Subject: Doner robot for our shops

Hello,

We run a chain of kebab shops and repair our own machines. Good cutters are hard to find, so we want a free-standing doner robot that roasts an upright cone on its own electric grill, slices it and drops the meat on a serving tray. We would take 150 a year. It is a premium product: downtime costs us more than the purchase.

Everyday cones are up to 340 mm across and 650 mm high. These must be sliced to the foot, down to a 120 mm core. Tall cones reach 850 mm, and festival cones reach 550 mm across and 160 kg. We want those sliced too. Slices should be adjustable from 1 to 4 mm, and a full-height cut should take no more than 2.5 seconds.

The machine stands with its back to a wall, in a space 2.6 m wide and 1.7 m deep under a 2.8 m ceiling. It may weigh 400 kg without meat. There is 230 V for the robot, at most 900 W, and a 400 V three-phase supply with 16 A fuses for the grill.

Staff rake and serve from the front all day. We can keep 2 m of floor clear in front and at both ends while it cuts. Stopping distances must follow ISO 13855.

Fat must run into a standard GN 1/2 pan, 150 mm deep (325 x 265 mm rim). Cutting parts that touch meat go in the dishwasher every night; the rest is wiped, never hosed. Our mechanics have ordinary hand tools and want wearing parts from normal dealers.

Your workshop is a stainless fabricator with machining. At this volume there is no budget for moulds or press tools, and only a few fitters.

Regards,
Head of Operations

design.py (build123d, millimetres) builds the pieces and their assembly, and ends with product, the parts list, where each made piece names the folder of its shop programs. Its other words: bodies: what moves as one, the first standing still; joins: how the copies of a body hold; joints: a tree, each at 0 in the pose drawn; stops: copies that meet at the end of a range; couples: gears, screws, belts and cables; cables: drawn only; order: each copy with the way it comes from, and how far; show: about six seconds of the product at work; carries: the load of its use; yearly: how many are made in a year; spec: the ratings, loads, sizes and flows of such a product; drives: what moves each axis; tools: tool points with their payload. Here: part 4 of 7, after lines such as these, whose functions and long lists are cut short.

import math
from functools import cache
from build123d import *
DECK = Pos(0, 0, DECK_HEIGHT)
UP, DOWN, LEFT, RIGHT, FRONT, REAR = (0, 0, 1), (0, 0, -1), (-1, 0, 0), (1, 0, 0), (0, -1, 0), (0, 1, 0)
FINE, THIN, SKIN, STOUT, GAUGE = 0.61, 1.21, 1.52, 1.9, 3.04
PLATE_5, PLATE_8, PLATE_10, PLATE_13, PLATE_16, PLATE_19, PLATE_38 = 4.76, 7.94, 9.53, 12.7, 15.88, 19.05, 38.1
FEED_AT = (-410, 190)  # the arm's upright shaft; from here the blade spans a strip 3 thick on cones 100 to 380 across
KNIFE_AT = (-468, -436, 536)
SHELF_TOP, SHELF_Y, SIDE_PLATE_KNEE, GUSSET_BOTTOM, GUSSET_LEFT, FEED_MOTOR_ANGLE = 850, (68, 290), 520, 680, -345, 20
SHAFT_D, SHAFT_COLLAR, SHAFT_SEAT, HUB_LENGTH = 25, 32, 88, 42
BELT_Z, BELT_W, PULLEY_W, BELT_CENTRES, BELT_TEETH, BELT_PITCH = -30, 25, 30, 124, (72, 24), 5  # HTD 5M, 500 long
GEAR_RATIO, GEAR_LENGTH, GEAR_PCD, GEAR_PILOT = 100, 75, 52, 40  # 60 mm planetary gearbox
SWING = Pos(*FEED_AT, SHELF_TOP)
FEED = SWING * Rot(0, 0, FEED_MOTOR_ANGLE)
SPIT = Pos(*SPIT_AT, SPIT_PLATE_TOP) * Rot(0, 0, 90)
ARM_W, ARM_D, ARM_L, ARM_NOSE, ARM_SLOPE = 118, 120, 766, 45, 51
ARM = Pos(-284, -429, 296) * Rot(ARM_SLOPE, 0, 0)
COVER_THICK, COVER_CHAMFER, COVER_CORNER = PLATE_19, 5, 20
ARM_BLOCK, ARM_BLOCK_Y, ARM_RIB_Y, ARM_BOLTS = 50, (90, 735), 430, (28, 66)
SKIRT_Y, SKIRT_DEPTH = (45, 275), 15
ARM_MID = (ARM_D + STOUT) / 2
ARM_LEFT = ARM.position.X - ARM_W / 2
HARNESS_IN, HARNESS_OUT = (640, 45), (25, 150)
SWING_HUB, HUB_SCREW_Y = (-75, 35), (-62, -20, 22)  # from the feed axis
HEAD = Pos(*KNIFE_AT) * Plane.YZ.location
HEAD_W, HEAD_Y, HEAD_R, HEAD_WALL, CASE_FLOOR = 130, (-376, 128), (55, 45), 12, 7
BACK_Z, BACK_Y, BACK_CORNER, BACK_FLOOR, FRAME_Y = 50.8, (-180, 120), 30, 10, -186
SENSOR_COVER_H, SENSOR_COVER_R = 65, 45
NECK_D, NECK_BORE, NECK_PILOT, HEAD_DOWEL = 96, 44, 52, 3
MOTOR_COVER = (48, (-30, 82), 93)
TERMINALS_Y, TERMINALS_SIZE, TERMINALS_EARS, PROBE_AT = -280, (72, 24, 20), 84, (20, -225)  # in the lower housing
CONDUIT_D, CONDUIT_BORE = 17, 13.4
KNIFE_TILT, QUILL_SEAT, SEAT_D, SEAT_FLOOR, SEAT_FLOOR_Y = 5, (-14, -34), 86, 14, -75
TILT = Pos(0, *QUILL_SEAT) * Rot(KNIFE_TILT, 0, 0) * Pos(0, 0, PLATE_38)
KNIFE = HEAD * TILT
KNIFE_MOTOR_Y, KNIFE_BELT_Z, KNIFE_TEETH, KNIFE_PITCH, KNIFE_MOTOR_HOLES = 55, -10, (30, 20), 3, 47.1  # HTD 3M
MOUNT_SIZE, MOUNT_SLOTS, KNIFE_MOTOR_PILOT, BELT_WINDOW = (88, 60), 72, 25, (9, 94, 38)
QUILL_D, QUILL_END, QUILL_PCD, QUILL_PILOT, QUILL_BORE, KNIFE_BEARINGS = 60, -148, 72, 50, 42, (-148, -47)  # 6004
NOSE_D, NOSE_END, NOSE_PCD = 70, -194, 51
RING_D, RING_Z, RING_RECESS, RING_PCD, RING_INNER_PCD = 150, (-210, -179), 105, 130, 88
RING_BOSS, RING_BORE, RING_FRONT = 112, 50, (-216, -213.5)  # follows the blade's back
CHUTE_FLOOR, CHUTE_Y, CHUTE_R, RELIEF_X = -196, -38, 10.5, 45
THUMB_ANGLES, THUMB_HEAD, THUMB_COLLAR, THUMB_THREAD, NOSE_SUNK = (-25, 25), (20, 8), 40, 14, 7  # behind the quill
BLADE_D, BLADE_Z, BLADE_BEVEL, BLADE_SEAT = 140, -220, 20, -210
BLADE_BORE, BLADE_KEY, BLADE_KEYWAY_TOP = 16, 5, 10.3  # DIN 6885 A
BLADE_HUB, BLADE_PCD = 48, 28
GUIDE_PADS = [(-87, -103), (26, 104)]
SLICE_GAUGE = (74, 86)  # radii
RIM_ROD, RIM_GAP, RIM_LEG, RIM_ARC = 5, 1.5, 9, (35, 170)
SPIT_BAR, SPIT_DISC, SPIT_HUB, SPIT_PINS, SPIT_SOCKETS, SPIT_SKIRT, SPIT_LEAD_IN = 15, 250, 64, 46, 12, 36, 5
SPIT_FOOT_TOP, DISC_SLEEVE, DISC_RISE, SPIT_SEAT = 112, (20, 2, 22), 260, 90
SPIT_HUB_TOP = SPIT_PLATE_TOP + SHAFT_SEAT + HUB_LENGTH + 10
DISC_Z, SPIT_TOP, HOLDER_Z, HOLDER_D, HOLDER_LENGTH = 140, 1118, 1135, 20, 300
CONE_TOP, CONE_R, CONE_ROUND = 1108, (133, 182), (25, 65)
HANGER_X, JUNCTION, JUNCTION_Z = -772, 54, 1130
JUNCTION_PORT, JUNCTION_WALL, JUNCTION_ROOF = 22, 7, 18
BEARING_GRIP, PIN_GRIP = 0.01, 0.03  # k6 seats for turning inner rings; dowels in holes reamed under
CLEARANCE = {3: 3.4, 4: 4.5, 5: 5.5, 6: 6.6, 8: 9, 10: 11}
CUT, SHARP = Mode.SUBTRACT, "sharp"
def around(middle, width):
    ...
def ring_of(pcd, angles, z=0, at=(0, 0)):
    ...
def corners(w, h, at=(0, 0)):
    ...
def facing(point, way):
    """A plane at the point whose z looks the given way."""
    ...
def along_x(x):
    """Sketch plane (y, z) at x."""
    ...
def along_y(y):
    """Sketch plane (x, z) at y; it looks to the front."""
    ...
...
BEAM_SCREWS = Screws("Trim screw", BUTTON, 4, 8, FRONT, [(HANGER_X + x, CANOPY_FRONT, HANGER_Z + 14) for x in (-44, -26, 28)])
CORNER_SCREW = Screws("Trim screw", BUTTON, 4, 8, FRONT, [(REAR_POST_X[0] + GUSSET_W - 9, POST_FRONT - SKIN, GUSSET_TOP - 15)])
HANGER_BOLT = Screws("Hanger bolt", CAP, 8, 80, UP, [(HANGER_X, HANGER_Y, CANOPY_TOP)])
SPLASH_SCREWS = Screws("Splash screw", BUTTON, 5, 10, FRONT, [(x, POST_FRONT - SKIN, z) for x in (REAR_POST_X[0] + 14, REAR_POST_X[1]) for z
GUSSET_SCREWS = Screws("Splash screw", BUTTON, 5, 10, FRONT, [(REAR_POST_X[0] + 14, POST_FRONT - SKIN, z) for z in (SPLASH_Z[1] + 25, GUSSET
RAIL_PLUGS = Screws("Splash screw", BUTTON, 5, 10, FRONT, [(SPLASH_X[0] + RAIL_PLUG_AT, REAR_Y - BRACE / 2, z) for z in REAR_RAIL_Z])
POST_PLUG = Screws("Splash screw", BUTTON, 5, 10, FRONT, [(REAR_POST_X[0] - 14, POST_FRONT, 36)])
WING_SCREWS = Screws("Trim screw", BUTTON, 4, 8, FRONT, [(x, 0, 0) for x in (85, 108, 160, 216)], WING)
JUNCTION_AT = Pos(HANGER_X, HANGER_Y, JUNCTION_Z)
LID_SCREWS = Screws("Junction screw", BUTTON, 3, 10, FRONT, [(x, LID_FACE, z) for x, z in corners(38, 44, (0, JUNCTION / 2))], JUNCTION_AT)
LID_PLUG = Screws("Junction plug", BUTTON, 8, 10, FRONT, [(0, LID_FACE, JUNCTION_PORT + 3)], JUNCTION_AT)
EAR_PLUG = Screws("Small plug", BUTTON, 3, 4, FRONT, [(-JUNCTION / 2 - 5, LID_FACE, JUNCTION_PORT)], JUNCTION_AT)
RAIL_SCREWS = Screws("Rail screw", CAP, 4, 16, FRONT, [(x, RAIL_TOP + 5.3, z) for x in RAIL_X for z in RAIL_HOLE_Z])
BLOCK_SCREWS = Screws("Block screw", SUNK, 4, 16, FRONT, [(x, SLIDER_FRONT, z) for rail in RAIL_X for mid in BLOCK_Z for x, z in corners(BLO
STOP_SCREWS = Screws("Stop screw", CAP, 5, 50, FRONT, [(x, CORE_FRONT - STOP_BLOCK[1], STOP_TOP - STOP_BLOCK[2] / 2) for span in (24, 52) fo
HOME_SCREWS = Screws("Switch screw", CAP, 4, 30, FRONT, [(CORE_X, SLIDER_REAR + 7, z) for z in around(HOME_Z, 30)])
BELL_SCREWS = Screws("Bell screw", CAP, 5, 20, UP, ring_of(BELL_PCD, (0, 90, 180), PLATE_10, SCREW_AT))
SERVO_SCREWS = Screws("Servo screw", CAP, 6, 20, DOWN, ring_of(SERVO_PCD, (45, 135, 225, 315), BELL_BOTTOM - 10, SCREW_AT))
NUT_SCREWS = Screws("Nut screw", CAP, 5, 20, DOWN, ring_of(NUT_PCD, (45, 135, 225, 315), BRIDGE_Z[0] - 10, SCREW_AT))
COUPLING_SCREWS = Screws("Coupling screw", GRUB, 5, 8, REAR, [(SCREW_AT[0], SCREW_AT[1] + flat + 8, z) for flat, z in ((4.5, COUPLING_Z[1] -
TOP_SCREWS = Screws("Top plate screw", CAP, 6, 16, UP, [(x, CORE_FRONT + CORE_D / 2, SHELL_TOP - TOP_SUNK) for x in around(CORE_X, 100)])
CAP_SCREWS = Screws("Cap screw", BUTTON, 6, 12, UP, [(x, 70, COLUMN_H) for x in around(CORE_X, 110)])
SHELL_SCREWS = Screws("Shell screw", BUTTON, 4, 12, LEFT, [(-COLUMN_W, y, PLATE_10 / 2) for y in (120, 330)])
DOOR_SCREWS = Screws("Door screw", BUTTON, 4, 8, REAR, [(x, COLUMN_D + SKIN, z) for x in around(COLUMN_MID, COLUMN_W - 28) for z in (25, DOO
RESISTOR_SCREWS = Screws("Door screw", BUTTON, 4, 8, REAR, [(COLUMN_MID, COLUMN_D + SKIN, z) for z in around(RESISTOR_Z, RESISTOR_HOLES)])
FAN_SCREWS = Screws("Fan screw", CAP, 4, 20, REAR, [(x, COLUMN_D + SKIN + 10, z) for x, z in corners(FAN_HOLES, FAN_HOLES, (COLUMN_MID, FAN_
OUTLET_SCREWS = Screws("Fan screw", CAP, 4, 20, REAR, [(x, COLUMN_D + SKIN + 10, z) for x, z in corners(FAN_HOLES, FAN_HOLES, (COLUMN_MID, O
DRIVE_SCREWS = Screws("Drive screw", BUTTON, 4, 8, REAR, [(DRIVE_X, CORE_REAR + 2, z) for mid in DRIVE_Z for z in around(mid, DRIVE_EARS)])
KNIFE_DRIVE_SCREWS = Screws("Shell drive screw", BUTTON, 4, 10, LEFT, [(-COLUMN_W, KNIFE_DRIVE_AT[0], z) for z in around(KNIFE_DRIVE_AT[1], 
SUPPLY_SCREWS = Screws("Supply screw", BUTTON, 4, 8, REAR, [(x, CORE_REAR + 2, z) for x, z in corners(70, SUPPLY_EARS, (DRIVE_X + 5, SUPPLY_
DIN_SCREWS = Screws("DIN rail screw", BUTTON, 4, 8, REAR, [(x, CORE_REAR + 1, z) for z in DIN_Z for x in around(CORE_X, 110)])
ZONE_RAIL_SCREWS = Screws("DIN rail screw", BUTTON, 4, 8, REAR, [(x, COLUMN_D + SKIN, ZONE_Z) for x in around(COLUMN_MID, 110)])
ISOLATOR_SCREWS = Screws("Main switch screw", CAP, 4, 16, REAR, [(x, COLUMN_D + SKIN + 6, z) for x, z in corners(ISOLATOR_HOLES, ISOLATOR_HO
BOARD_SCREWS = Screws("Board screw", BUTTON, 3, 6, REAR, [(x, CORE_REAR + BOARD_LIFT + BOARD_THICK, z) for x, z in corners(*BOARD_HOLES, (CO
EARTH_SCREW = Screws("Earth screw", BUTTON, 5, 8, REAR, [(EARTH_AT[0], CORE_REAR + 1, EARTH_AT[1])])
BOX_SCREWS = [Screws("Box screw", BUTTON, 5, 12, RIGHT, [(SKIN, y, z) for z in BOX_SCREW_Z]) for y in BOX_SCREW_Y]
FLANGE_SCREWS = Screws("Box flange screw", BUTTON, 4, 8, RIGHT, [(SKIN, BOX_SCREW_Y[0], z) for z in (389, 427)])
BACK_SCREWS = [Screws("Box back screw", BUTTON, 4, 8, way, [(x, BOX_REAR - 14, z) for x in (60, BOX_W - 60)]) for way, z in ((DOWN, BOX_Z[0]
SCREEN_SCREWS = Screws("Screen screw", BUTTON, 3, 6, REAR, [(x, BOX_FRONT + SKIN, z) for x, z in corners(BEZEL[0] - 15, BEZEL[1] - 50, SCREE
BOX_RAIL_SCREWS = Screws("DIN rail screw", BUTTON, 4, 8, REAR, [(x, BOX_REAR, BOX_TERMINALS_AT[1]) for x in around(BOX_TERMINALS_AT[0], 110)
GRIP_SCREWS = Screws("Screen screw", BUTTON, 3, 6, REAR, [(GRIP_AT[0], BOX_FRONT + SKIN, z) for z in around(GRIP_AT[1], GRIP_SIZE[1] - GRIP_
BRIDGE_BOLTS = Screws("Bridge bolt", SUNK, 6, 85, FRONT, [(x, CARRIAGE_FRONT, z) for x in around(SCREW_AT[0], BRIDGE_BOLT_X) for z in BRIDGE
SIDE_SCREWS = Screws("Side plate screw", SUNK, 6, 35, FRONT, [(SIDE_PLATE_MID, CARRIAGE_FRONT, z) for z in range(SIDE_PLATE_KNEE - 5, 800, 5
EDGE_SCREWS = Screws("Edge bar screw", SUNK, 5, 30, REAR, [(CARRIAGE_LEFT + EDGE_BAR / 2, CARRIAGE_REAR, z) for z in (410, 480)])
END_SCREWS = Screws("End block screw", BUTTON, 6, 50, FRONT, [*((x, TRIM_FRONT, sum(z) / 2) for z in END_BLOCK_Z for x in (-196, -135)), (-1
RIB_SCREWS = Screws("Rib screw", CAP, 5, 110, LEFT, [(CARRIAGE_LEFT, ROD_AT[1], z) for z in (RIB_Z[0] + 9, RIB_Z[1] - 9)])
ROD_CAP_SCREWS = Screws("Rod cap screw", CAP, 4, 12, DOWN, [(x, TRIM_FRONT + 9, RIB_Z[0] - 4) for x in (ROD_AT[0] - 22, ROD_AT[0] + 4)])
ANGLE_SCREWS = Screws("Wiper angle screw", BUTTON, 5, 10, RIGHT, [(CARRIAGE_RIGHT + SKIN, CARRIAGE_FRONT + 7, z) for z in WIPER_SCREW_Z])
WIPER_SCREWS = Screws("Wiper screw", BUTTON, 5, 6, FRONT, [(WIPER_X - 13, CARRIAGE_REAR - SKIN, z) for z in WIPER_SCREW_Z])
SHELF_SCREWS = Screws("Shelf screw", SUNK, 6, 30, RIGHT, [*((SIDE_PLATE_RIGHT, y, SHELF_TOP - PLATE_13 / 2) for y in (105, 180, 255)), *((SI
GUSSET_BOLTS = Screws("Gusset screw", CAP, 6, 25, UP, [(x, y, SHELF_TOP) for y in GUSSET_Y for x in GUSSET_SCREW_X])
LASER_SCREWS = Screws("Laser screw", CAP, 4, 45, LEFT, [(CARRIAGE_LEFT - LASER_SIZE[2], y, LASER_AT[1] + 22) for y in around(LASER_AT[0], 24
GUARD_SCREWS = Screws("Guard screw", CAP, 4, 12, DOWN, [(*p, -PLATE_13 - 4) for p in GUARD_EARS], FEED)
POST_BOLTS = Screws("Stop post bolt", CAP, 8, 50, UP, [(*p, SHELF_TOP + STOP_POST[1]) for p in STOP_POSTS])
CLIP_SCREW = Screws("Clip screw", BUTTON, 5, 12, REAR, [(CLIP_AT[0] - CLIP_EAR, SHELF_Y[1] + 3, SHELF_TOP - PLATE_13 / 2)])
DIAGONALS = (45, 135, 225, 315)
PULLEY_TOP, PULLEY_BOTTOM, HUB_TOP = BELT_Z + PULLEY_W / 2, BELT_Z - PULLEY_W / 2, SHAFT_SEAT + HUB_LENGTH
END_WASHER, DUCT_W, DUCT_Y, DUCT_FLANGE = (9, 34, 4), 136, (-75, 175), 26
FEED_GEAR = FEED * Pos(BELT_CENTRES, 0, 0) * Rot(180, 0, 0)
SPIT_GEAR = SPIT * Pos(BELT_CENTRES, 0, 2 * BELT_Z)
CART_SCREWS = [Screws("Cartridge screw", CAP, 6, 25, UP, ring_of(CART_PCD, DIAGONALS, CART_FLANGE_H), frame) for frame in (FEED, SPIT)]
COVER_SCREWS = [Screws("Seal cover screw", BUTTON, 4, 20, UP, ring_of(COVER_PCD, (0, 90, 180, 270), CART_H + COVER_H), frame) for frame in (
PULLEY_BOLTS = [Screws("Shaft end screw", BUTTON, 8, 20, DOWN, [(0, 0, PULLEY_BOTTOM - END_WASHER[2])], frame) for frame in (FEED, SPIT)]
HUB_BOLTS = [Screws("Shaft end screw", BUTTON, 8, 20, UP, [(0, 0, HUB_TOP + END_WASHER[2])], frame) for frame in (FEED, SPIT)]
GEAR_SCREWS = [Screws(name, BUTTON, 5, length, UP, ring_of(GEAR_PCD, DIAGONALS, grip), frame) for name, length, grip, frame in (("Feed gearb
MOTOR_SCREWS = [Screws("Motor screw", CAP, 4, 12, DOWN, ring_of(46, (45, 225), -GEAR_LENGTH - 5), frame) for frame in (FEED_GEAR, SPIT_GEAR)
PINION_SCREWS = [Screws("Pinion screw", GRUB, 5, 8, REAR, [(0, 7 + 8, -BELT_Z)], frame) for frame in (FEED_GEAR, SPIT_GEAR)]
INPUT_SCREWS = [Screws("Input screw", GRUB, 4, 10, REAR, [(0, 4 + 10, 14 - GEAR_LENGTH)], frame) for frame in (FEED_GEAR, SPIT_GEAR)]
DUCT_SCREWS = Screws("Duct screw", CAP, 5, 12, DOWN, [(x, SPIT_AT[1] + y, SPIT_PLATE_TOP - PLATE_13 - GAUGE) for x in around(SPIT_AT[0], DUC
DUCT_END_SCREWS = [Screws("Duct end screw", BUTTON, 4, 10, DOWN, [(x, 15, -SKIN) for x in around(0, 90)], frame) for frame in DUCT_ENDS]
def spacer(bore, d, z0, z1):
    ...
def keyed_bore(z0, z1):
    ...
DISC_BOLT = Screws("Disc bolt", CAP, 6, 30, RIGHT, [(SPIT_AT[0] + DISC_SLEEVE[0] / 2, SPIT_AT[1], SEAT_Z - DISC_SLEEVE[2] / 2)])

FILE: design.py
def make_duct_end():
    """Goes on under the spit plate once the belt is hung and tight; y points away from the duct."""
    with BuildPart() as end:
        pad(along_x(-DUCT_W / 2), bent([(27, 0), (0, 0), (0, 2 * BELT_Z + PLATE_13)], SKIN), DUCT_W)
        for seat in DUCT_END_SCREWS[0].planes:
            slot(Plane(seat.origin, x_dir=REAR, z_dir=DOWN), 11, CLEARANCE[4], SKIN)
    return end.part


def make_spit_hub():
    """Its skirt covers the seal; its cone leads the spit's foot on, and two pins in its top drive it."""
    top, d = HUB_TOP + 10, SPIT_HUB - 0.3
    with BuildPart() as hub:
        turned([(SHAFT_D, SHAFT_SEAT), (76, SHAFT_SEAT), (76, SHAFT_SEAT + 3), (d, SHAFT_SEAT + 12), (d, top - SPIT_LEAD_IN), (d - 1.6 * SPIT_LEAD_IN, top), (36, top), (36, HUB_TOP), (SHAFT_D, HUB_TOP)])
        keyed_bore(SHAFT_SEAT, HUB_TOP)
        holes([facing(p, UP) for p in ring_of(SPIT_PINS, (90, 270), top)], 6 - PIN_GRIP, 13, point=True)
    return hub.part


def make_drive_pin():
    with BuildPart() as pin:
        turned([(0, 0), (6, 0), (6, 17), (1, 20), (0, 20)], 0.6)
    return pin.part


def make_spit_foot():
    """Stands on the hub by its skirt, and sheds fat beyond the pan's collar. The mouths of its sockets meet, so the pins find a pair at any turn."""
    low, mouth = SPIT_HUB_TOP - SPIT_SKIRT, SPIT_HUB + 2 * SPIT_LEAD_IN
    sockets = [facing(p, DOWN) for p in ring_of(SPIT_PINS, [k * 360 / SPIT_SOCKETS for k in range(SPIT_SOCKETS)], SPIT_HUB_TOP)]
    with BuildPart() as foot:
        turned([(mouth, low), (92, low), (92, low + 3), (76, low + 12), (76, SPIT_HUB_TOP + 14), (36, SPIT_FOOT_TOP), (0, SPIT_FOOT_TOP), (0, SPIT_HUB_TOP), (SPIT_HUB, SPIT_HUB_TOP),
                (SPIT_HUB, low + SPIT_LEAD_IN)])
        holes(sockets, 6.5, 10, point=True)
        with Locations(*sockets):
            Cone(3, 5.9, 2.9, align=(Align.CENTER, Align.CENTER, Align.MAX), mode=CUT)
    return foot.part


def bar_disc(d):
    with BuildPart() as disc:
        boss(Plane.XY, d, PLATE_5)
        block(around(0, SPIT_BAR + 0.4), around(0, SPIT_BAR + 0.4), (0, PLATE_5), CUT)
    return disc.part


def make_spit_seat():
    """Smaller than the cone's last core, so the knife runs out past it."""
    return bar_disc(SPIT_SEAT)


def make_spit_disc():
    """Lies loose on the seat at the lower hole only, below the knife's reach."""
    return bar_disc(SPIT_DISC)


def make_disc_sleeve():
    size, wall, length = DISC_SLEEVE
    with BuildPart() as tube:
        box_tube(size, size, wall, length)
        holes([facing((size / 2, 0, length / 2), RIGHT)], CLEARANCE[6], size)
    return tube.part


def make_spit_bar():
    """With the seat at the upper hole and no disc, a cone 710 high is cut to its foot. A taller one stands on the disc at the lower hole, and its foot is trimmed by hand."""
    low = DISC_BOLT.planes[0].origin.Z - SPIT_FOOT_TOP
    with BuildPart() as bar:
        block(around(0, SPIT_BAR), around(0, SPIT_BAR), (0, SPIT_TOP - SPIT_FOOT_TOP))
        holes([facing((SPIT_BAR / 2, 0, z), RIGHT) for z in (low, low + DISC_RISE)], CLEARANCE[6], SPIT_BAR)
    return bar.part


def make_spit_tip():
    with BuildPart() as tip:
        turned([(0, 0), (14, 0), (14, 14), (9.95, 14), (9.95, 30), (6, 35), (0, 35)])
    return tip.part


def make_meat_cone():
    """Stacked slices, from the disc."""
    height, (low, high), layers = CONE_TOP - DISC_Z - PLATE_5, CONE_R, 34
    side = [(2 * (low + (high - low) * k / layers) - 4 * (k % 2), CONE_ROUND[0] + (height - sum(CONE_ROUND)) * k / layers) for k in range(layers + 1)]
    with BuildPart() as cone:
        turned([(0, 0), (2 * low - 30, 0), (2 * low - 8, 9), *side, (2 * high - 12, height - 38), (2 * high - 46, height - 16), (2 * high - 120, height - 4), (120, height), (0, height)], 0)
        block(around(0, SPIT_BAR + 0.1), around(0, SPIT_BAR + 0.1), (0, height), CUT)
    return cone.part


# ---------------------------------------------------------------- arm

ARM_X = around(0, ARM_W)
ARM_INSIDE = around(0, ARM_W - 2 * STOUT)
NOSE_SEAM = ARM_X[0] + STOUT
ROOT_AT, WRIST_AT = ((ARM * Pos(0, y, ARM_MID)).position for y in ARM_BLOCK_Y[::-1])
CHEEK_LEFT, SWING_Z = ARM_LEFT - PLATE_16, (SHELF_TOP + SHAFT_SEAT, SHELF_TOP + HUB_TOP)
NECK_LENGTH = ARM_LEFT - KNIFE_AT[0] - BACK_Z
ARM_BOLT_PLACES = corners(*ARM_BOLTS, (0, ARM_MID))
ROOT_BOLTS = Screws("Root bolt", CAP, 8, 35, LEFT, [(ARM_X[0] - PLATE_16, ARM_BLOCK_Y[1] + y, z) for y, z in ARM_BOLT_PLACES], ARM)
WRIST_BOLTS = Screws("Wrist bolt", CAP, 8, 100, LEFT, [(ARM_X[0] - NECK_LENGTH - BACK_FLOOR, ARM_BLOCK_Y[0] + y, z) for y, z in ARM_BOLT_PLACES], ARM)
ARM_SIDE_PLACES = [(0, ARM_MID - 24), (0, ARM_MID + 27), (-18, ARM_MID - 33), (-18, ARM_MID + 15)]
ARM_CORNER_PLACES = [(-10, ARM_MID + 43), (19, ARM_MID + 45)]  # one at the wrist, one at the root
ARM_SIDE_SCREWS = Screws("Arm screw", BUTTON, 4, 10, RIGHT, [(ARM_X[1], mid + y, z) for mid, corner in zip(ARM_BLOCK_Y, ARM_CORNER_PLACES) for y, z in (*ARM_SIDE_PLACES, corner)], ARM)
ARM_RIB_SCREWS = Screws("Arm screw", BUTTON, 4, 10, LEFT, [(ARM_X[0], ARM_RIB_Y, z) for z in around(ARM_MID, 54)], ARM)
ARM_COVER_SCREWS = Screws("Arm cover screw", BUTTON, 4, 30, UP, [*((x, y, ARM_D + COVER_THICK) for y in ARM_BLOCK_Y for x in around(0, 84)), (-42, ARM_RIB_Y, ARM_D + COVER_THICK)], ARM)
COVER_PLUGS = Screws("Small plug", BUTTON, 3, 4, UP, [(-45, y, ARM_D + COVER_THICK) for y in (30, 53)], ARM)
SKIRT_PLUG = Screws("Small plug", BUTTON, 3, 4, RIGHT, [(ARM_X[1], 80, -SKIRT_DEPTH / 2)], ARM)
HUB_SCREWS = Screws("Swing hub screw", CAP, 8, 30, RIGHT, [(ARM_LEFT, FEED_AT[1] + y, z) for y in HUB_SCREW_Y for z in around(sum(SWING_Z) / 2, 22)])


def on_arm(screws, frame=Location()):
    """Seats of screws on the arm, as seen from another frame."""
    return [Plane(frame.inverse() * ARM * plane.location) for plane in screws]


def make_arm_right():
    """The right side runs round the nose and closes the lower end."""
    with BuildPart() as side:
        pad(Plane.XY, bent([(NOSE_SEAM, 0), (ARM_X[1], 0, ARM_NOSE), (ARM_X[1], ARM_L - STOUT)], STOUT), ARM_D)
        ARM_SIDE_SCREWS.clear(STOUT)
    return side.part

def make_arm_left():
    with BuildPart() as side:
        pad(Plane.XY, bent([(ARM_X[1], ARM_L), (ARM_X[0], ARM_L), (ARM_X[0], 0)], STOUT), ARM_D)
        ROOT_BOLTS.clear(STOUT, PLATE_16)
        WRIST_BOLTS.clear(STOUT, NECK_LENGTH + BACK_FLOOR)
        ARM_RIB_SCREWS.clear(STOUT)
        holes([facing((ARM_X[0], *HARNESS_IN), LEFT)], 16.5, STOUT)
    return side.part


def make_arm_floor():
    (left, right), play = ARM_INSIDE, 0.1
    near, far = STOUT + play, ARM_L - STOUT - play
    with BuildPart() as floor:
        pad(Plane.XY, [(left + play, near), (right - play, near, ARM_NOSE - near), (right - play, far), (left + play, far, 2)], STOUT)
        holes([facing((*HARNESS_OUT, STOUT), UP)], 16.5, STOUT)
    return floor.part


def make_arm_skirt():
    near, far = SKIRT_Y
    with BuildPart() as skirt:
        pad(along_x(ARM_X[1] - GAUGE), [(near, 0), (near + 12, -SKIRT_DEPTH, 6), (far - 10, -SKIRT_DEPTH, 3), (far, 0)], GAUGE)
        SKIRT_PLUG.tap_through(0, GAUGE)
    return skirt.part


def bulkhead(thickness, window):
    pad(along_y(thickness / 2), oblong(ARM_INSIDE, (STOUT, ARM_D), 3), thickness)
    pad(along_y(thickness / 2), window, thickness, CUT)


def make_arm_block():
    """At the root and at the wrist: takes the four bolts of the cheek or the neck."""
    with BuildPart() as end:
        bulkhead(ARM_BLOCK, oblong((-30, 38), around(ARM_MID - 4, 76), 14))
        tapped([facing((ARM_INSIDE[0], y, z), LEFT) for y, z in ARM_BOLT_PLACES], 8, 19)
        tapped([facing((ARM_INSIDE[1], *p), RIGHT) for p in ARM_SIDE_PLACES + ARM_CORNER_PLACES], 4, 10)
        tapped([facing((x, 0, ARM_D), UP) for x in around(0, 84)], 4, 13)
    return end.part


def make_arm_rib():
    with BuildPart() as rib:
        bulkhead(PLATE_13, oblong((-38, 44), around(ARM_MID - 4, 84), 14))
        tapped([facing((ARM_INSIDE[0], 0, z), LEFT) for z in around(ARM_MID, 54)], 4, 10)
        tapped([facing((-42, 0, ARM_D), UP)], 4, 13)
    return rib.part


def make_arm_cover():
    left, right = ARM_X
    plan = [(left, 0, 8), (right, 0, ARM_NOSE), (right, ARM_L, 8), (left + COVER_CORNER, ARM_L, 8), (left, ARM_L - COVER_CORNER / 2, 8)]
    bays = [(ARM_BLOCK_Y[0] + 12, ARM_RIB_Y - 10), (ARM_RIB_Y + 10, ARM_BLOCK_Y[1] - 12)]
    with BuildPart() as cover:
        pad(level(ARM_D), plan, COVER_THICK)
        chamfer(cover.edges().group_by(Axis.Z)[-1], COVER_CHAMFER)
        for y in bays:
            pad(level(ARM_D), oblong(around(0, ARM_W - 16), y, 10), COVER_THICK - 4, CUT)
        ARM_COVER_SCREWS.clear(COVER_THICK)
        COVER_PLUGS.tap(0)
    return cover.part


def make_root_cheek():
    y, z = ROOT_AT.Y, ROOT_AT.Z
    rear = FEED_AT[1] + SWING_HUB[1]
    plan = [(y - 50, z - 48, 35), (y + 45, z - 48, 30), (y + 70, z - 31, 10), (rear, z - 31, 12), (rear, SWING_Z[1], 6), (y + 90, SWING_Z[1], 30), (y + 40, z + 48, 30), (y - 50, z + 48, 35)]
    with BuildPart() as cheek:
        pad(along_x(CHEEK_LEFT), plan, PLATE_16)
        holes(on_arm(ROOT_BOLTS.planes), CLEARANCE[8], PLATE_16)
        HUB_SCREWS.clear(PLATE_16)
    return cheek.part


def make_swing_hub():
    """About the feed axis."""
    (front, rear), face = SWING_HUB, CHEEK_LEFT - FEED_AT[0]
    with BuildPart() as hub:
        pad(level(SHAFT_SEAT), [(-32, -22, 25), (18, front, 10), (face, front), (face, rear), (-32, rear, 25)], HUB_LENGTH)
        keyed_bore(SHAFT_SEAT, HUB_TOP)
        tapped([Plane(SWING.inverse() * p.location) for p in HUB_SCREWS.below(PLATE_16)], 8, 17)
    return hub.part


# ---------------------------------------------------------------- head

# The joints of the head's housing and of the arm's cover are bedded in food-grade silicone; both are wiped, not hosed
HEAD_X, CASE_FACE, HEAD_SCREW_X = around(0, HEAD_W), -PLATE_38, around(0, HEAD_W - HEAD_WALL - 1)
NECK_AT = (WRIST_AT.Y - KNIFE_AT[1], WRIST_AT.Z - KNIFE_AT[2])
QUILL_FACE, SPINDLE_SHOULDER, SPINDLE_END = CASE_FACE - 8, NOSE_END - 2, KNIFE_BELT_Z + 7
GUIDE_FACE = RING_Z[0] - PLATE_5
HEAD_DOWELS = [(HEAD_SCREW_X[0], 20), (HEAD_SCREW_X[1], -100)]
SLEEVE_AT, SENSOR_FITTING, BACK_ELBOW, MOTOR_ELBOW = (-36, 28), (-40, 67), (0, -58), (-4, 72)
CASE_SCREWS = Screws("Case screw", CAP, 5, 55, DOWN, [(x, y, CASE_FACE) for x in HEAD_SCREW_X for y in (70, -50, -166)], HEAD)
SENSOR_SCREWS = Screws("Sensor cover screw", CAP, 5, 100, DOWN, [(x, y, CASE_FACE) for x in HEAD_SCREW_X for y in (-205, -315)], HEAD)
QUILL_SCREWS = Screws("Quill screw", CAP, 5, 16, DOWN, ring_of(QUILL_PCD, DIAGONALS, QUILL_FACE), KNIFE)
NOSE_SCREWS = Screws("Nose screw", CAP, 4, 45, DOWN, ring_of(NOSE_PCD, DIAGONALS, NOSE_END + NOSE_SUNK), KNIFE)
THUMB_SEATS = [facing(p, UP) for p in ring_of(RING_INNER_PCD, THUMB_ANGLES, NOSE_END + 6)]
NOSE_PLUGS = Screws("Knife plug", BUTTON, 4, 5, UP, ring_of(RING_INNER_PCD, (65, 115, 165), NOSE_END + 6), KNIFE)
GUIDE_SCREWS = Screws("Guide screw", BUTTON, 4, 35, UP, ring_of(RING_PCD, range(15, 166, 30), RING_Z[1]), KNIFE)
RING_PLUGS = Screws("Knife plug", BUTTON, 4, 5, UP, ring_of(RING_PCD, range(195, 286, 30), RING_Z[1]), KNIFE)
GREASE_PLUG = Screws("Knife plug", BUTTON, 4, 5, LEFT, [(3 - NOSE_D / 2, 0, NOSE_END + 26)], KNIFE)
GUIDE_PLUGS = Screws("Small plug", BUTTON, 3, 4, UP, [(-103, 0, RING_Z[0]), (-74, -52, RING_Z[0]), (16, 82, RING_Z[0])], KNIFE)
FRAME_PLUGS = Screws("Small plug", BUTTON, 3, 4, LEFT, [(HEAD_X[0], -195, 17), (HEAD_X[0], -223, 31)], HEAD)
PLATE_SCREWS = Screws("Head plate screw", SUNK, 4, 16, UP, [(x, y, PLATE_8) for x in HEAD_SCREW_X for y in (-20, -260)], HEAD)
PAD_SCREWS = Screws("Guide pad screw", BUTTON, 4, 8, UP, [(*p, RING_Z[0]) for p in GUIDE_PADS], KNIFE)
KNIFE_MOTOR_SCREWS = Screws("Knife motor screw", CAP, 4, 10, UP, [(*p, PLATE_8 + 5) for p in corners(KNIFE_MOTOR_HOLES, KNIFE_MOTOR_HOLES, (0, KNIFE_MOTOR_Y))], KNIFE)
MOUNT_SCREWS = Screws("Motor mount screw", CAP, 5, 16, UP, [(x, KNIFE_MOTOR_Y, PLATE_8) for x in around(0, MOUNT_SLOTS)], KNIFE)
MOTOR_COVER_SCREWS = Screws("Motor cover screw", CAP, 4, 45, UP, [(x, y, MOTOR_COVER[2] - 5) for x in around(0, 80) for y in (-22, 25, 72)], HEAD)
COVER_FLANGE_SCREWS = Screws("Cover flange screw", BUTTON, 4, 12, UP, [(x, y, BACK_Z + 6) for x in around(0, 114) for y in (24, 76)], HEAD)
TERMINAL_SCREWS = Screws("Drive screw", BUTTON, 4, 8, UP, [(*p, PLATE_8 + 2) for p in (*((x, TERMINALS_Y) for x in around(0, TERMINALS_EARS)), PROBE_AT)], HEAD)
SPINDLE_GRUB = Screws("Spindle pulley screw", GRUB, 4, 5, REAR, [(0, 5.5 + 5, KNIFE_BELT_Z)], KNIFE)
KNIFE_GRUB = Screws("Knife pulley screw", GRUB, 3, 4, REAR, [(0, KNIFE_MOTOR_Y + 3.5 + 4, KNIFE_BELT_Z)], KNIFE)
STRIP_Y, STRAP_Y = (BACK_Y[0] + 4, 34), (38, 72)
STRIP_SCREWS = Screws("Strip screw", BUTTON, 4, 10, LEFT, [(HEAD_X[0] - SKIN, y, 28) for y in (0, -35, -85, -130, -155)], HEAD)
STRAP_SCREWS = Screws("Strap screw", BUTTON, 6, 10, LEFT, [(HEAD_X[0] - GAUGE, sum(STRAP_Y) / 2, z) for z in (-20, 22)], HEAD)
PLUG_SCREWS = [Screws("Case plug", BUTTON, 5, 8, LEFT, [(HEAD_X[0], y, -16) for y in (2, -182)], HEAD),
               Screws("Case plug", BUTTON, 5, 8, FRONT, [(0, HEAD_Y[0], z) for z in (-16, 62)], HEAD)]


def head_outline(inset=0, y=HEAD_Y, radii=HEAD_R):
    (left, right), low, high = around(0, HEAD_W - 2 * inset), y[0] + inset, y[1] - inset
    below, above = (max(r - inset, 9 if inset else 0) for r in radii)
    return [(left, low, below), (right, low, below), (right, high, above), (left, high, above)]


def frame_outline(inset=0):
    return head_outline(inset, (HEAD_Y[0], FRAME_Y), (HEAD_R[0], 0))


def back_outline(inset=0, low=BACK_Y[0], radius=0):
    (left, right), high = HEAD_X, BACK_Y[1]
    plan = [(left, low), (right, low), (right, high - BACK_CORNER), (right - BACK_CORNER, high), (left + BACK_CORNER, high), (left, high - BACK_CORNER)]
    return [(*p, radius) for p in shifted(plan, [inset] * 6)]


def leaning(planes):
    """Planes of the knife's frame, as seen from the head's."""
    return [Plane(TILT * plane.location) for plane in planes]


def make_head_case(seat=True):
    """Covers the knife's belt, and carries the quill on a leaning seat, which is cut last."""
    with BuildPart() as case:
        pad(level(CASE_FACE), head_outline(), PLATE_38)
        chamfer(case.edges().group_by(Axis.Z)[0], 2)
        pad(level(CASE_FACE + SEAT_FLOOR), head_outline(HEAD_WALL), PLATE_38, CUT)
        pad(level(CASE_FACE + CASE_FLOOR), head_outline(HEAD_WALL, (HEAD_Y[0], SEAT_FLOOR_Y + HEAD_WALL), (HEAD_R[0], 0)), PLATE_38, CUT)
        holes([facing((*p, 0), UP) for p in HEAD_DOWELS], HEAD_DOWEL + 0.2, 9, point=True)
        CASE_SCREWS.clear(PLATE_38)
        SENSOR_SCREWS.clear(PLATE_38)
        PLATE_SCREWS.tap(PLATE_8)
        holes(STRAP_SCREWS.below(GAUGE)[:1], 6, HEAD_WALL)
        holes(PLUG_SCREWS[0].planes + PLUG_SCREWS[1].planes[:1], 5, HEAD_WALL + 1)
        if seat:
            holes(leaning([level(CASE_FACE)]), SEAT_D, SEAT_FLOOR)
            holes(leaning([facing((0, 0, CASE_FACE), DOWN)]), QUILL_PILOT, SEAT_FLOOR)
            holes(leaning(QUILL_SCREWS.below(8)), QUILL_SCREWS.m, SEAT_FLOOR)
    return case.part


def make_head_plate():
    """The knife's belt is hung through its window."""
    middle, length, width = BELT_WINDOW
    with BuildPart() as plate:
        pad(Plane.XY, head_outline(1.5), PLATE_8)
        slot(Plane((0, middle, PLATE_8), x_dir=REAR, z_dir=UP), length, width, PLATE_8)
        holes([facing((*p, PLATE_8), UP) for p in HEAD_DOWELS], HEAD_DOWEL + 0.2, PLATE_8)
        CASE_SCREWS.clear(PLATE_8, PLATE_38)
        SENSOR_SCREWS.clear(PLATE_8, PLATE_38)
        PLATE_SCREWS.clear(PLATE_8)
        holes(leaning(MOUNT_SCREWS.planes), MOUNT_SCREWS.m, 3 * PLATE_8)
        TERMINAL_SCREWS.tap_through(2, PLATE_8)
    return plate.part


def make_motor_mount(wedge=True):
    """A wedge that sets the motor parallel to the spindle, and slides on the head plate to tension the belt."""
    (w, h), thick = MOUNT_SIZE, 12
    with BuildPart() as mount:
        pad(level(PLATE_8 - thick), oblong(around(0, w), around(KNIFE_MOTOR_Y, h), 6), thick)
        holes([facing((0, KNIFE_MOTOR_Y, PLATE_8), UP)], KNIFE_MOTOR_PILOT + 0.1, thick)
        KNIFE_MOTOR_SCREWS.tap_through(5, thick)
        for seat in MOUNT_SCREWS.planes:
            slot(Plane(seat.origin, x_dir=REAR, z_dir=UP), 12, CLEARANCE[5], thick)
        if wedge:
            split(bisect_by=Plane(TILT.inverse() * level(PLATE_8).location))
    return mount.part

def make_head_back():
    floor = BACK_Z - BACK_FLOOR
    with BuildPart() as back:
        pad(level(PLATE_8), back_outline(radius=3), BACK_Z - PLATE_8)
        pad(level(PLATE_8), back_outline(HEAD_WALL, radius=9), floor - PLATE_8, CUT)
        pad(level(floor), oblong(around(0, 64), (-14, KNIFE_MOTOR_Y + 33), 9), BACK_FLOOR, CUT)
        holes(on_arm(WRIST_BOLTS.below(PLATE_8 - floor), HEAD), 18, floor - PLATE_8)
        holes(on_arm(WRIST_BOLTS.planes, HEAD), CLEARANCE[8], BACK_FLOOR)
        holes([facing((*NECK_AT, BACK_Z), UP)], NECK_PILOT, BACK_FLOOR)
        holes([facing((*BACK_ELBOW, BACK_Z), UP)], 16, BACK_FLOOR)
        holes([facing((*p, PLATE_8), DOWN) for p in HEAD_DOWELS], HEAD_DOWEL - PIN_GRIP, 10, point=True)
        holes([facing((SLEEVE_AT[0], BACK_Y[0], SLEEVE_AT[1]), FRONT)], 14, HEAD_WALL + 1)
        CASE_SCREWS.tap(PLATE_38 + PLATE_8)
        MOTOR_COVER_SCREWS.tap_through(MOTOR_COVER[2] - 5 - BACK_Z, BACK_FLOOR)
        COVER_FLANGE_SCREWS.tap(6)
        STRIP_SCREWS.tap_through(SKIN, HEAD_WALL)
        holes(STRAP_SCREWS.below(GAUGE)[1:], 6, HEAD_WALL)
    return back.part


def make_sensor_frame():
    with BuildPart() as frame:
        pad(level(PLATE_8), frame_outline(), BACK_Z - PLATE_8)
        pad(level(PLATE_8), frame_outline(HEAD_WALL), BACK_Z - PLATE_8, CUT)
        SENSOR_SCREWS.clear(BACK_Z - PLATE_8, PLATE_38 + PLATE_8)
        FRAME_PLUGS.tap(0)
        holes([facing((SLEEVE_AT[0], FRAME_Y, SLEEVE_AT[1]), REAR)], 14, HEAD_WALL + 1)
    return frame.part


def make_sensor_cover():
    with BuildPart() as cover:
        pad(level(BACK_Z), frame_outline(), SENSOR_COVER_H)
        fillet(cover.edges().group_by(Axis.Z)[-1].filter_by_position(Axis.Y, HEAD_Y[0] - 1, FRAME_Y - 1), SENSOR_COVER_R)
        pad(level(BACK_Z), frame_outline(HEAD_WALL), 38, CUT)
        pad(level(BACK_Z), head_outline(28, (HEAD_Y[0], FRAME_Y + 28 - HEAD_WALL), (HEAD_R[0], 0)), 56, CUT)
        SENSOR_SCREWS.tap(PLATE_38 + BACK_Z)
        holes([facing((SENSOR_FITTING[0], FRAME_Y, SENSOR_FITTING[1]), REAR)], 16, HEAD_WALL + 6)
        holes(PLUG_SCREWS[1].planes[1:], 5, HEAD_WALL + 1)
    return cover.part


def make_wrist_neck():
    """A spigot centres it in the head's back."""
    with BuildPart() as neck:
        spigot, waist = NECK_PILOT - 0.15, NECK_D - 8
        turned([(NECK_BORE, -4), (spigot, -4), (spigot, 0), (NECK_D, 0), (NECK_D, 26), (waist, 32), (waist, NECK_LENGTH), (NECK_BORE, NECK_LENGTH)])
        holes([facing((*p, NECK_LENGTH), UP) for p in corners(*ARM_BOLTS)], CLEARANCE[8], NECK_LENGTH)
    return neck.part


def make_motor_cover():
    half, (low, high), top = MOTOR_COVER
    wall, flange = 2.5, BACK_Z + 6

    def hood(inset, mode):
        slope = [(low + inset, BACK_Z), (BACK_Y[1] - 8 - inset, BACK_Z), (BACK_Y[1] - 8 - inset, flange + 8 - inset), (high + 6 - inset / 2, top - inset), (low + inset, top - inset)]
        with BuildPart() as body:
            pad(along_x(inset - half), slope, 2 * (half - inset))
            for side in (-1, 1):
                pad(level(BACK_Z), [(side * (half + 1 - inset), high - 1), (side * (half + 1), BACK_Y[1]), (side * (half - 26 - inset), BACK_Y[1] - 7 - inset)], top, CUT)
        add(body.part, mode=mode)

    with BuildPart() as cover:
        hood(0, Mode.ADD)
        chamfer(cover.edges().group_by(Axis.Z)[-1], 1.5)
        pad(level(BACK_Z), back_outline(2, low - 4, 4), flange - BACK_Z)
        hood(wall, CUT)
        for seat in MOTOR_COVER_SCREWS.below(-4):
            boss(seat, 12, BACK_Z + 1 - top)
        holes(MOTOR_COVER_SCREWS.below(-5), 7.6, 5)
        MOTOR_COVER_SCREWS.clear(top - BACK_Z)
        COVER_FLANGE_SCREWS.clear(flange - BACK_Z)
        holes([facing((-half, *MOTOR_ELBOW), LEFT)], 16.5, wall)
    return cover.part


def make_side_strip():
    with BuildPart() as strip:
        pad(along_x(HEAD_X[0] - SKIN), oblong(STRIP_Y, (PLATE_8 + 2, BACK_Z - 4), 4), SKIN)
        STRIP_SCREWS.clear(SKIN)
    return strip.part


def make_case_strap():
    with BuildPart() as strap:
        pad(along_x(HEAD_X[0] - GAUGE), [(STRAP_Y[0], CASE_FACE - 2, 3), (STRAP_Y[1], CASE_FACE - 2, 3), (STRAP_Y[1], 42, 6), (STRAP_Y[0], 42, 15)], GAUGE)
        for end in STRAP_Y:  # two leaves, with a neck across the head plate
            pad(along_x(HEAD_X[0] - GAUGE), oblong(around(end, 20), (0, PLATE_8), 2), GAUGE, CUT)
        STRAP_SCREWS.clear(GAUGE)
    return strap.part


def make_quill():
    lip = KNIFE_BEARINGS[1] + 12
    with BuildPart() as quill:
        turned([(QUILL_BORE, QUILL_END - 3), (QUILL_D, QUILL_END - 3), (QUILL_D, QUILL_FACE), (84, QUILL_FACE), (84, CASE_FACE), (QUILL_PILOT - 0.05, CASE_FACE), (QUILL_PILOT - 0.05, lip + 3), (36, lip + 3), (36, lip), (QUILL_BORE, lip)])
        QUILL_SCREWS.clear(8)
        NOSE_SCREWS.tap(QUILL_END - 3 - NOSE_END - NOSE_SUNK)
    return quill.part


def make_quill_spacer():
    return spacer(QUILL_BORE - 5, QUILL_BORE - 0.3, KNIFE_BEARINGS[0] + 12, KNIFE_BEARINGS[1])


def make_quill_nose():
    """Holds the front bearing and the lip seal, and carries the guard ring. Its screws are capped flush, so a plain face is left to wipe when the guard is off."""
    face = QUILL_END - 3
    with BuildPart() as nose:
        turned([(35, NOSE_END), (RING_RECESS - 0.2, NOSE_END), (RING_RECESS - 0.2, NOSE_END + 6), (NOSE_D, NOSE_END + 6), (NOSE_D, face), (QUILL_BORE - 0.05, face), (QUILL_BORE - 0.05, QUILL_END),
                (30, QUILL_END), (30, NOSE_END + 7), (35, NOSE_END + 7)])
        for x in (-NOSE_D / 2 - 2, NOSE_D / 2 - 3):  # spanner flats
            block((x, x + 5), around(0, NOSE_D), (NOSE_END + 12, face), CUT)
        holes(NOSE_SCREWS.below(-NOSE_SUNK), 7.5, NOSE_SUNK)
        NOSE_SCREWS.clear(face - NOSE_END - NOSE_SUNK)
        holes(THUMB_SEATS, CLEARANCE[5], 6)
        NOSE_PLUGS.tap_through(0, 6)
        GREASE_PLUG.tap(0)
    return nose.part


def make_nose_cap():
    with BuildPart() as cap:
        boss(Plane.XY, 7.5, NOSE_SUNK - HEADS[CAP][4][1])
    return cap.part


def make_thumb_screw():
    """Knurled, M5, on a long collar that brings its head out beside the quill."""
    (d, height), collar = THUMB_HEAD, THUMB_COLLAR
    with BuildPart() as screw:
        turned([(0, -THUMB_THREAD), (5, -THUMB_THREAD), (5, 0), (10, 0), (10, collar), (d, collar), (d, collar + height), (0, collar + height)])
        holes([facing(p, UP) for p in ring_of(d + 0.6, range(0, 360, 18), collar + height)], 1.6, height)
    return screw.part


def make_guard_ring():
    """Fills the room behind the blade. Its lip takes the strip off the blade's back, and turns it down into a chute that is open below and to both sides.
    With the guide plate and the rim guard it comes off by two thumb screws, and goes into the dishwasher with the blade."""
    front, inner = RING_FRONT
    with BuildPart() as ring:
        turned([(RING_BORE, inner), (RING_BOSS - 6, front), (RING_BOSS, front), (RING_BOSS, RING_Z[0]), (RING_D, RING_Z[0]), (RING_D, RING_Z[1]), (RING_RECESS, RING_Z[1]), (RING_RECESS, NOSE_END),
                (RING_BORE, NOSE_END)], 1)
        block(around(0, 2 * RING_D), (-RING_D, CHUTE_Y), (front, CHUTE_FLOOR), CUT)
        holes([facing((RING_D, CHUTE_Y, CHUTE_FLOOR - CHUTE_R), RIGHT)], 2 * CHUTE_R, 2 * RING_D)
        pad(level(front), oblong((RELIEF_X, RING_D), (-RING_D, 0), 10), CHUTE_FLOOR - front, CUT)  # a thick cone is cut on this side
        holes([seat.offset(-6) for seat in THUMB_SEATS], 5, NOSE_END - front)
        RING_PLUGS.tap(0)
        GUIDE_SCREWS.clear(RING_Z[1] - RING_Z[0])
    return ring.part


def make_guide_plate():
    """The feed sets the slice's thickness from the laser's reading on the way up. The bow that runs ahead of the edge, 5 behind the blade's face, limits it; the strip passes between the two."""
    inner, outer = SLICE_GAUGE
    plan = [(-120, -134, 28), (-55, -134, 28), (-55, 0), (outer, 0), (outer, 24, 30), (108, 60, 30), (96, 127, 25), (2, 133, 35), (-30, 77, 6), (-82, 77, 35), (-120, 22, 50)]
    with BuildPart() as guide:
        pad(level(GUIDE_FACE), plan, PLATE_5)
        extrude(level(GUIDE_FACE) * lower_half(outer), PLATE_5, dir=UP)
        extrude(level(GUIDE_FACE) * lower_half(inner), PLATE_5, dir=UP, mode=CUT)
        holes([level(RING_Z[0])], RING_BOSS + 2, PLATE_5)
        GUIDE_SCREWS.tap_through(RING_Z[1] - RING_Z[0], PLATE_5)
        GUIDE_PLUGS.tap_through(0, PLATE_5)
        PAD_SCREWS.clear(PLATE_5)
    return guide.part


RIM_R = BLADE_D / 2 + RIM_GAP + RIM_ROD / 2


def make_rim_guard():
    """A hoop of rod that keeps fingers off the idle part of the edge."""
    with BuildPart() as guard:
        with BuildLine() as path:
            arc = CenterArc((0, 0), RIM_R, RIM_ARC[0], RIM_ARC[1] - RIM_ARC[0])
            Line(arc @ 0 - (arc % 0) * RIM_LEG, arc @ 0)
            Line(arc @ 1, arc @ 1 + (arc % 1) * RIM_LEG)
        sweep(Face(Wire.make_circle(RIM_ROD / 2, facing(arc @ 0 - (arc % 0) * RIM_LEG, arc % 0))), path.wire())
    return guard.part


def make_guide_pad():
    with BuildPart() as skid:
        turned([(PAD_SCREWS.m, 0), (30, 0), (30, -2), (24, -4), (PAD_SCREWS.m, -4)], 0)
    return skid.part


def make_spindle():
    tip, shoulder, seat = BLADE_SEAT - 5.5, KNIFE_BEARINGS[1] + 14, 20 + BEARING_GRIP
    with BuildPart() as spindle:
        turned([(0, tip), (BLADE_BORE - 0.03, tip), (BLADE_BORE - 0.03, SPINDLE_SHOULDER), (seat, SPINDLE_SHOULDER), (seat, KNIFE_BEARINGS[0] + 12), (25, KNIFE_BEARINGS[0] + 12), (25, KNIFE_BEARINGS[1]),
                (seat, KNIFE_BEARINGS[1]), (seat, shoulder), (11.98, shoulder), (11.98, SPINDLE_END), (0, SPINDLE_END)])
        slot(key_plane(BLADE_BORE, (SPINDLE_SHOULDER + BLADE_SEAT) / 2), 12, BLADE_KEY, 3)
        block(around(0, 12), (5.5, 7), (KNIFE_BELT_Z - 6, SPINDLE_END), CUT)
        tapped([facing((0, 0, tip), DOWN)], 6, 16)
    return spindle.part


BLADE_HOLES = [p[:2] for p in ring_of(BLADE_PCD, (180, 300, 60))]  # one takes the driving pin; a pin spanner in the others holds the blade while its screw is turned
BLADE_PIN = BLADE_HOLES[0]


def make_blade_flange():
    with BuildPart() as flange:
        turned(sleeve(BLADE_BORE, BLADE_HUB, BLADE_SEAT, SPINDLE_SHOULDER))
        block((0, BLADE_KEYWAY_TOP), around(0, BLADE_KEY), (BLADE_SEAT, SPINDLE_SHOULDER), CUT)
        holes([facing((*BLADE_PIN, SPINDLE_SHOULDER), UP)], 4 - PIN_GRIP, SPINDLE_SHOULDER - BLADE_SEAT)
    return flange.part


def blade_profile(stock=0):
    """Flat toward the meat and bevelled behind; stock is what grinding takes off."""
    run = 2 / math.tan(math.radians(BLADE_BEVEL))
    return [(BLADE_BORE - 2 * stock, BLADE_Z + 4), (40, BLADE_Z + 4), (40, BLADE_Z - stock), (BLADE_D, BLADE_Z - stock), (BLADE_D, BLADE_Z + 0.1 + stock), (BLADE_D - 2 * run, BLADE_Z + 2.1 + stock),
            (BLADE_HUB, BLADE_Z + 5.5 + stock / 4), (BLADE_HUB, BLADE_SEAT + stock), (BLADE_BORE - 2 * stock, BLADE_SEAT + stock)]


def make_blade(stock=0):
    with BuildPart() as blade:
        turned(blade_profile(stock), 0)
        fillet(blade.faces().filter_by(Plane.XY).sort_by_distance((12, 0, BLADE_Z + 4))[0].outer_wire().edges(), 1)
        holes([facing((*p, BLADE_SEAT + stock), UP) for p in BLADE_HOLES], 4.3, 6 + stock)
    return blade.part


def make_blade_screw():
    """Wafer head, M6 x 14."""
    with BuildPart() as screw:
        turned([(0, -14), (6, -14), (6, 0), (22, 0), (22, 2), (18, 3.4), (0, 3.4)], 0)
        hexagon(level(3.4), 4, -2.5, CUT)
    return screw.part


def small_pulley(teeth, bore, m, flanged):
    with BuildPart() as wheel:
        pulley(teeth, KNIFE_PITCH, 14, flanged)
        holes([level(7)], bore, 14)
        holes([facing((0, 16, 0), REAR)], m, 16)
    return wheel.part


def make_spindle_pulley():
    return small_pulley(KNIFE_TEETH[0], 12, 4, False)


def make_knife_pulley():
    return small_pulley(KNIFE_TEETH[1], 8, 3, True)


def make_knife_motor():
    """57 mm flange; the shaft points to -z."""
    with BuildPart() as motor:
        pad(Plane.XY, oblong(around(0, 57), around(0, 57), 4), 5)
        boss(Plane.XY, 57, 70)
        boss(Plane.XY, KNIFE_MOTOR_PILOT, -2)
        holes([level(64)], 8.2, 66)
        holes([level(56)], 29, 46)
        holes([facing((*p, 5), UP) for p in corners(KNIFE_MOTOR_HOLES, KNIFE_MOTOR_HOLES)], 5.5, 5)
    return motor.part


def make_knife_rotor():
    with BuildPart() as rotor:
        turned([(0, -25), (8, -25), (8, 10.1), (28.4, 10.1), (28.4, 55.9), (8, 55.9), (8, 63), (0, 63)], 0)
        block(around(0, 8), (3.5, 5), (-25, -8), CUT)
    return rotor.part


def make_head_terminals():
    w, h, depth = TERMINALS_SIZE
    with BuildPart() as strip:
        block(around(0, w), around(0, h), (0, depth))
        pad(Plane.XY, oblong(around(0, TERMINALS_EARS + 10), around(0, 14), 3), 2)
        holes([facing((x, 0, 2), UP) for x in around(0, TERMINALS_EARS)], CLEARANCE[4], 2)
    return strip.part


def make_heat_sensor():
    """On a ring lug; its lead leaves toward -y."""
    with BuildPart() as sensor:
        boss(Plane.XY, 9, 2)
        block(around(0, 5), (-8, 0), (0, 2))
        block(around(0, 5), (-20, -6), (0, 5))
        holes([level(2)], 4.3, 2)
    return sensor.part


def make_lead_sleeve():
    gap = BACK_Y[0] - FRAME_Y
    with BuildPart() as grommet:
        turned([(10, -6), (14, -6), (14, 0), (18, 0), (18, gap), (14, gap), (14, gap + 6), (10, gap + 6)], 0)
    return grommet.part


# ---------------------------------------------------------------- conduits

SMALL_ELBOW, TALL_ELBOW, BEAM_ELBOW = (20, 22, 32), (40, 24, 32), (70, 32, 48)
ARM_ELBOW_AT = ARM * Plane((*HARNESS_OUT, 0), x_dir=FRONT, z_dir=DOWN).location
ARM_INLET_AT = ARM * facing((ARM_X[0], *HARNESS_IN), LEFT).location
BACK_ELBOW_AT = HEAD * Plane((*BACK_ELBOW, BACK_Z), x_dir=LEFT, z_dir=UP).location
MOTOR_ELBOW_AT = HEAD * Plane((-MOTOR_COVER[0], *MOTOR_ELBOW), x_dir=FRONT, z_dir=LEFT).location
SENSOR_FITTING_AT = HEAD * facing((SENSOR_FITTING[0], FRAME_Y, SENSOR_FITTING[1]), REAR).location
BEAM_ELBOW_AT = JUNCTION_AT * Plane((JUNCTION / 2, 0, JUNCTION_PORT), x_dir=DOWN, z_dir=RIGHT).location
DROP_FITTING_AT = JUNCTION_AT * facing((0, 0, 0), DOWN).location
HARNESS_GLAND_AT = JUNCTION_AT * facing((0, JUNCTION / 2, JUNCTION_PORT), REAR).location
HEAD_LOOP = [(-275, -400, 284), (-270, -450, 258), (-280, -497, 256), (-310, -522, 270), (-352, -528, 305), (-380, -526, 352), (-386, -524, 392), (-381, -520, 432), (-377, -503, 466)]


def elbow_socket(place, size, out=0):
    """The floor of an elbow's socket, or a point further out along it."""
    return (place * Pos(size[2] - 14 + out, 0, size[0])).position


def conduit_path(start, through, end):
    """start, end: the floor of a socket, and a point on its axis outside. Straight in the sockets, and smooth between."""
    return Wire([Edge.make_line(*start), Edge.make_spline([start[1], *map(Vector, through), end[1]], [(start[1] - start[0]).normalized(), (end[0] - end[1]).normalized()]), Edge.make_line(end[1], end[0])])


@cache
def head_loop():
    return conduit_path([elbow_socket(ARM_ELBOW_AT, SMALL_ELBOW, out) for out in (0.5, 18)], HEAD_LOOP, [elbow_socket(BACK_ELBOW_AT, TALL_ELBOW, out) for out in (0.5, 16)])


@cache
def motor_loop():
    return conduit_path([(SENSOR_FITTING_AT * Pos(0, 0, z)).position for z in (10.5, 28)], [], [elbow_socket(MOTOR_ELBOW_AT, SMALL_ELBOW, out) for out in (0.5, 18)])


def stations(path):
    """Planes across the path, one at each crest and each trough."""
    count = 2 * round(path.length / 6)
    across, planes = path.tangent_at(0).cross(Vector(1, 0.3, 0.2)), []
    for k in range(count + 1):
        way = path.tangent_at(k / count)
        across = (across - way * across.dot(way)).normalized()
        planes.append(Plane(path.position_at(k / count), x_dir=across, z_dir=way))
    return planes


def hose(outer, inner):
    walls = [face for wires in (outer, inner) for face in Solid.make_loft(wires, ruled=True).faces().filter_by(GeomType.PLANE, reverse=True)]
    return Solid(Shell([*walls, Face(outer[0], inner[:1]), Face(outer[-1], inner[-1:])])).fix()


def corrugated(path):
    planes = stations(path)
    return hose([Wire.make_circle(CONDUIT_D / 2 - 1.3 * (k % 2), plane) for k, plane in enumerate(planes)], [Wire.make_circle(CONDUIT_BORE / 2, plane) for plane in planes[::2]])


def make_conduit_band():
    crests = stations(head_loop())[::2]
    start = round(0.69 * len(crests)) - 2
    return hose(*([Wire.make_circle(radius, plane) for plane in crests[start:start + 4]] for radius in (CONDUIT_D / 2 + 0.8, CONDUIT_D / 2)))


def make_head_conduit():
    return corrugated(head_loop())


def make_motor_conduit():
    return corrugated(motor_loop())


# ---------------------------------------------------------------- assembly

def at(x, y, z, way=UP):
    return DECK * (Pos(x, y, z) if way == UP else facing((x, y, z), way).location)


def lying(x, y, z, way):
    """For a tube along x or y, with its section's y upright or, along x, toward the rear."""
    return DECK * Plane((x, y, z), x_dir=DOWN if way == RIGHT else LEFT, z_dir=way).location


def each(piece, places):
    return [place * piece for place in places]


if __name__ == "__main__":
    feed, spit, arm, head, knife = DECK * FEED, DECK * SPIT, DECK * ARM, DECK * HEAD, DECK * KNIFE
    axes, shafts, gears = (feed, spit), (DECK * SWING, spit), (DECK * FEED_GEAR, DECK * SPIT_GEAR)
    motors = [gear * Pos(0, 0, -GEAR_LENGTH) for gear in gears]
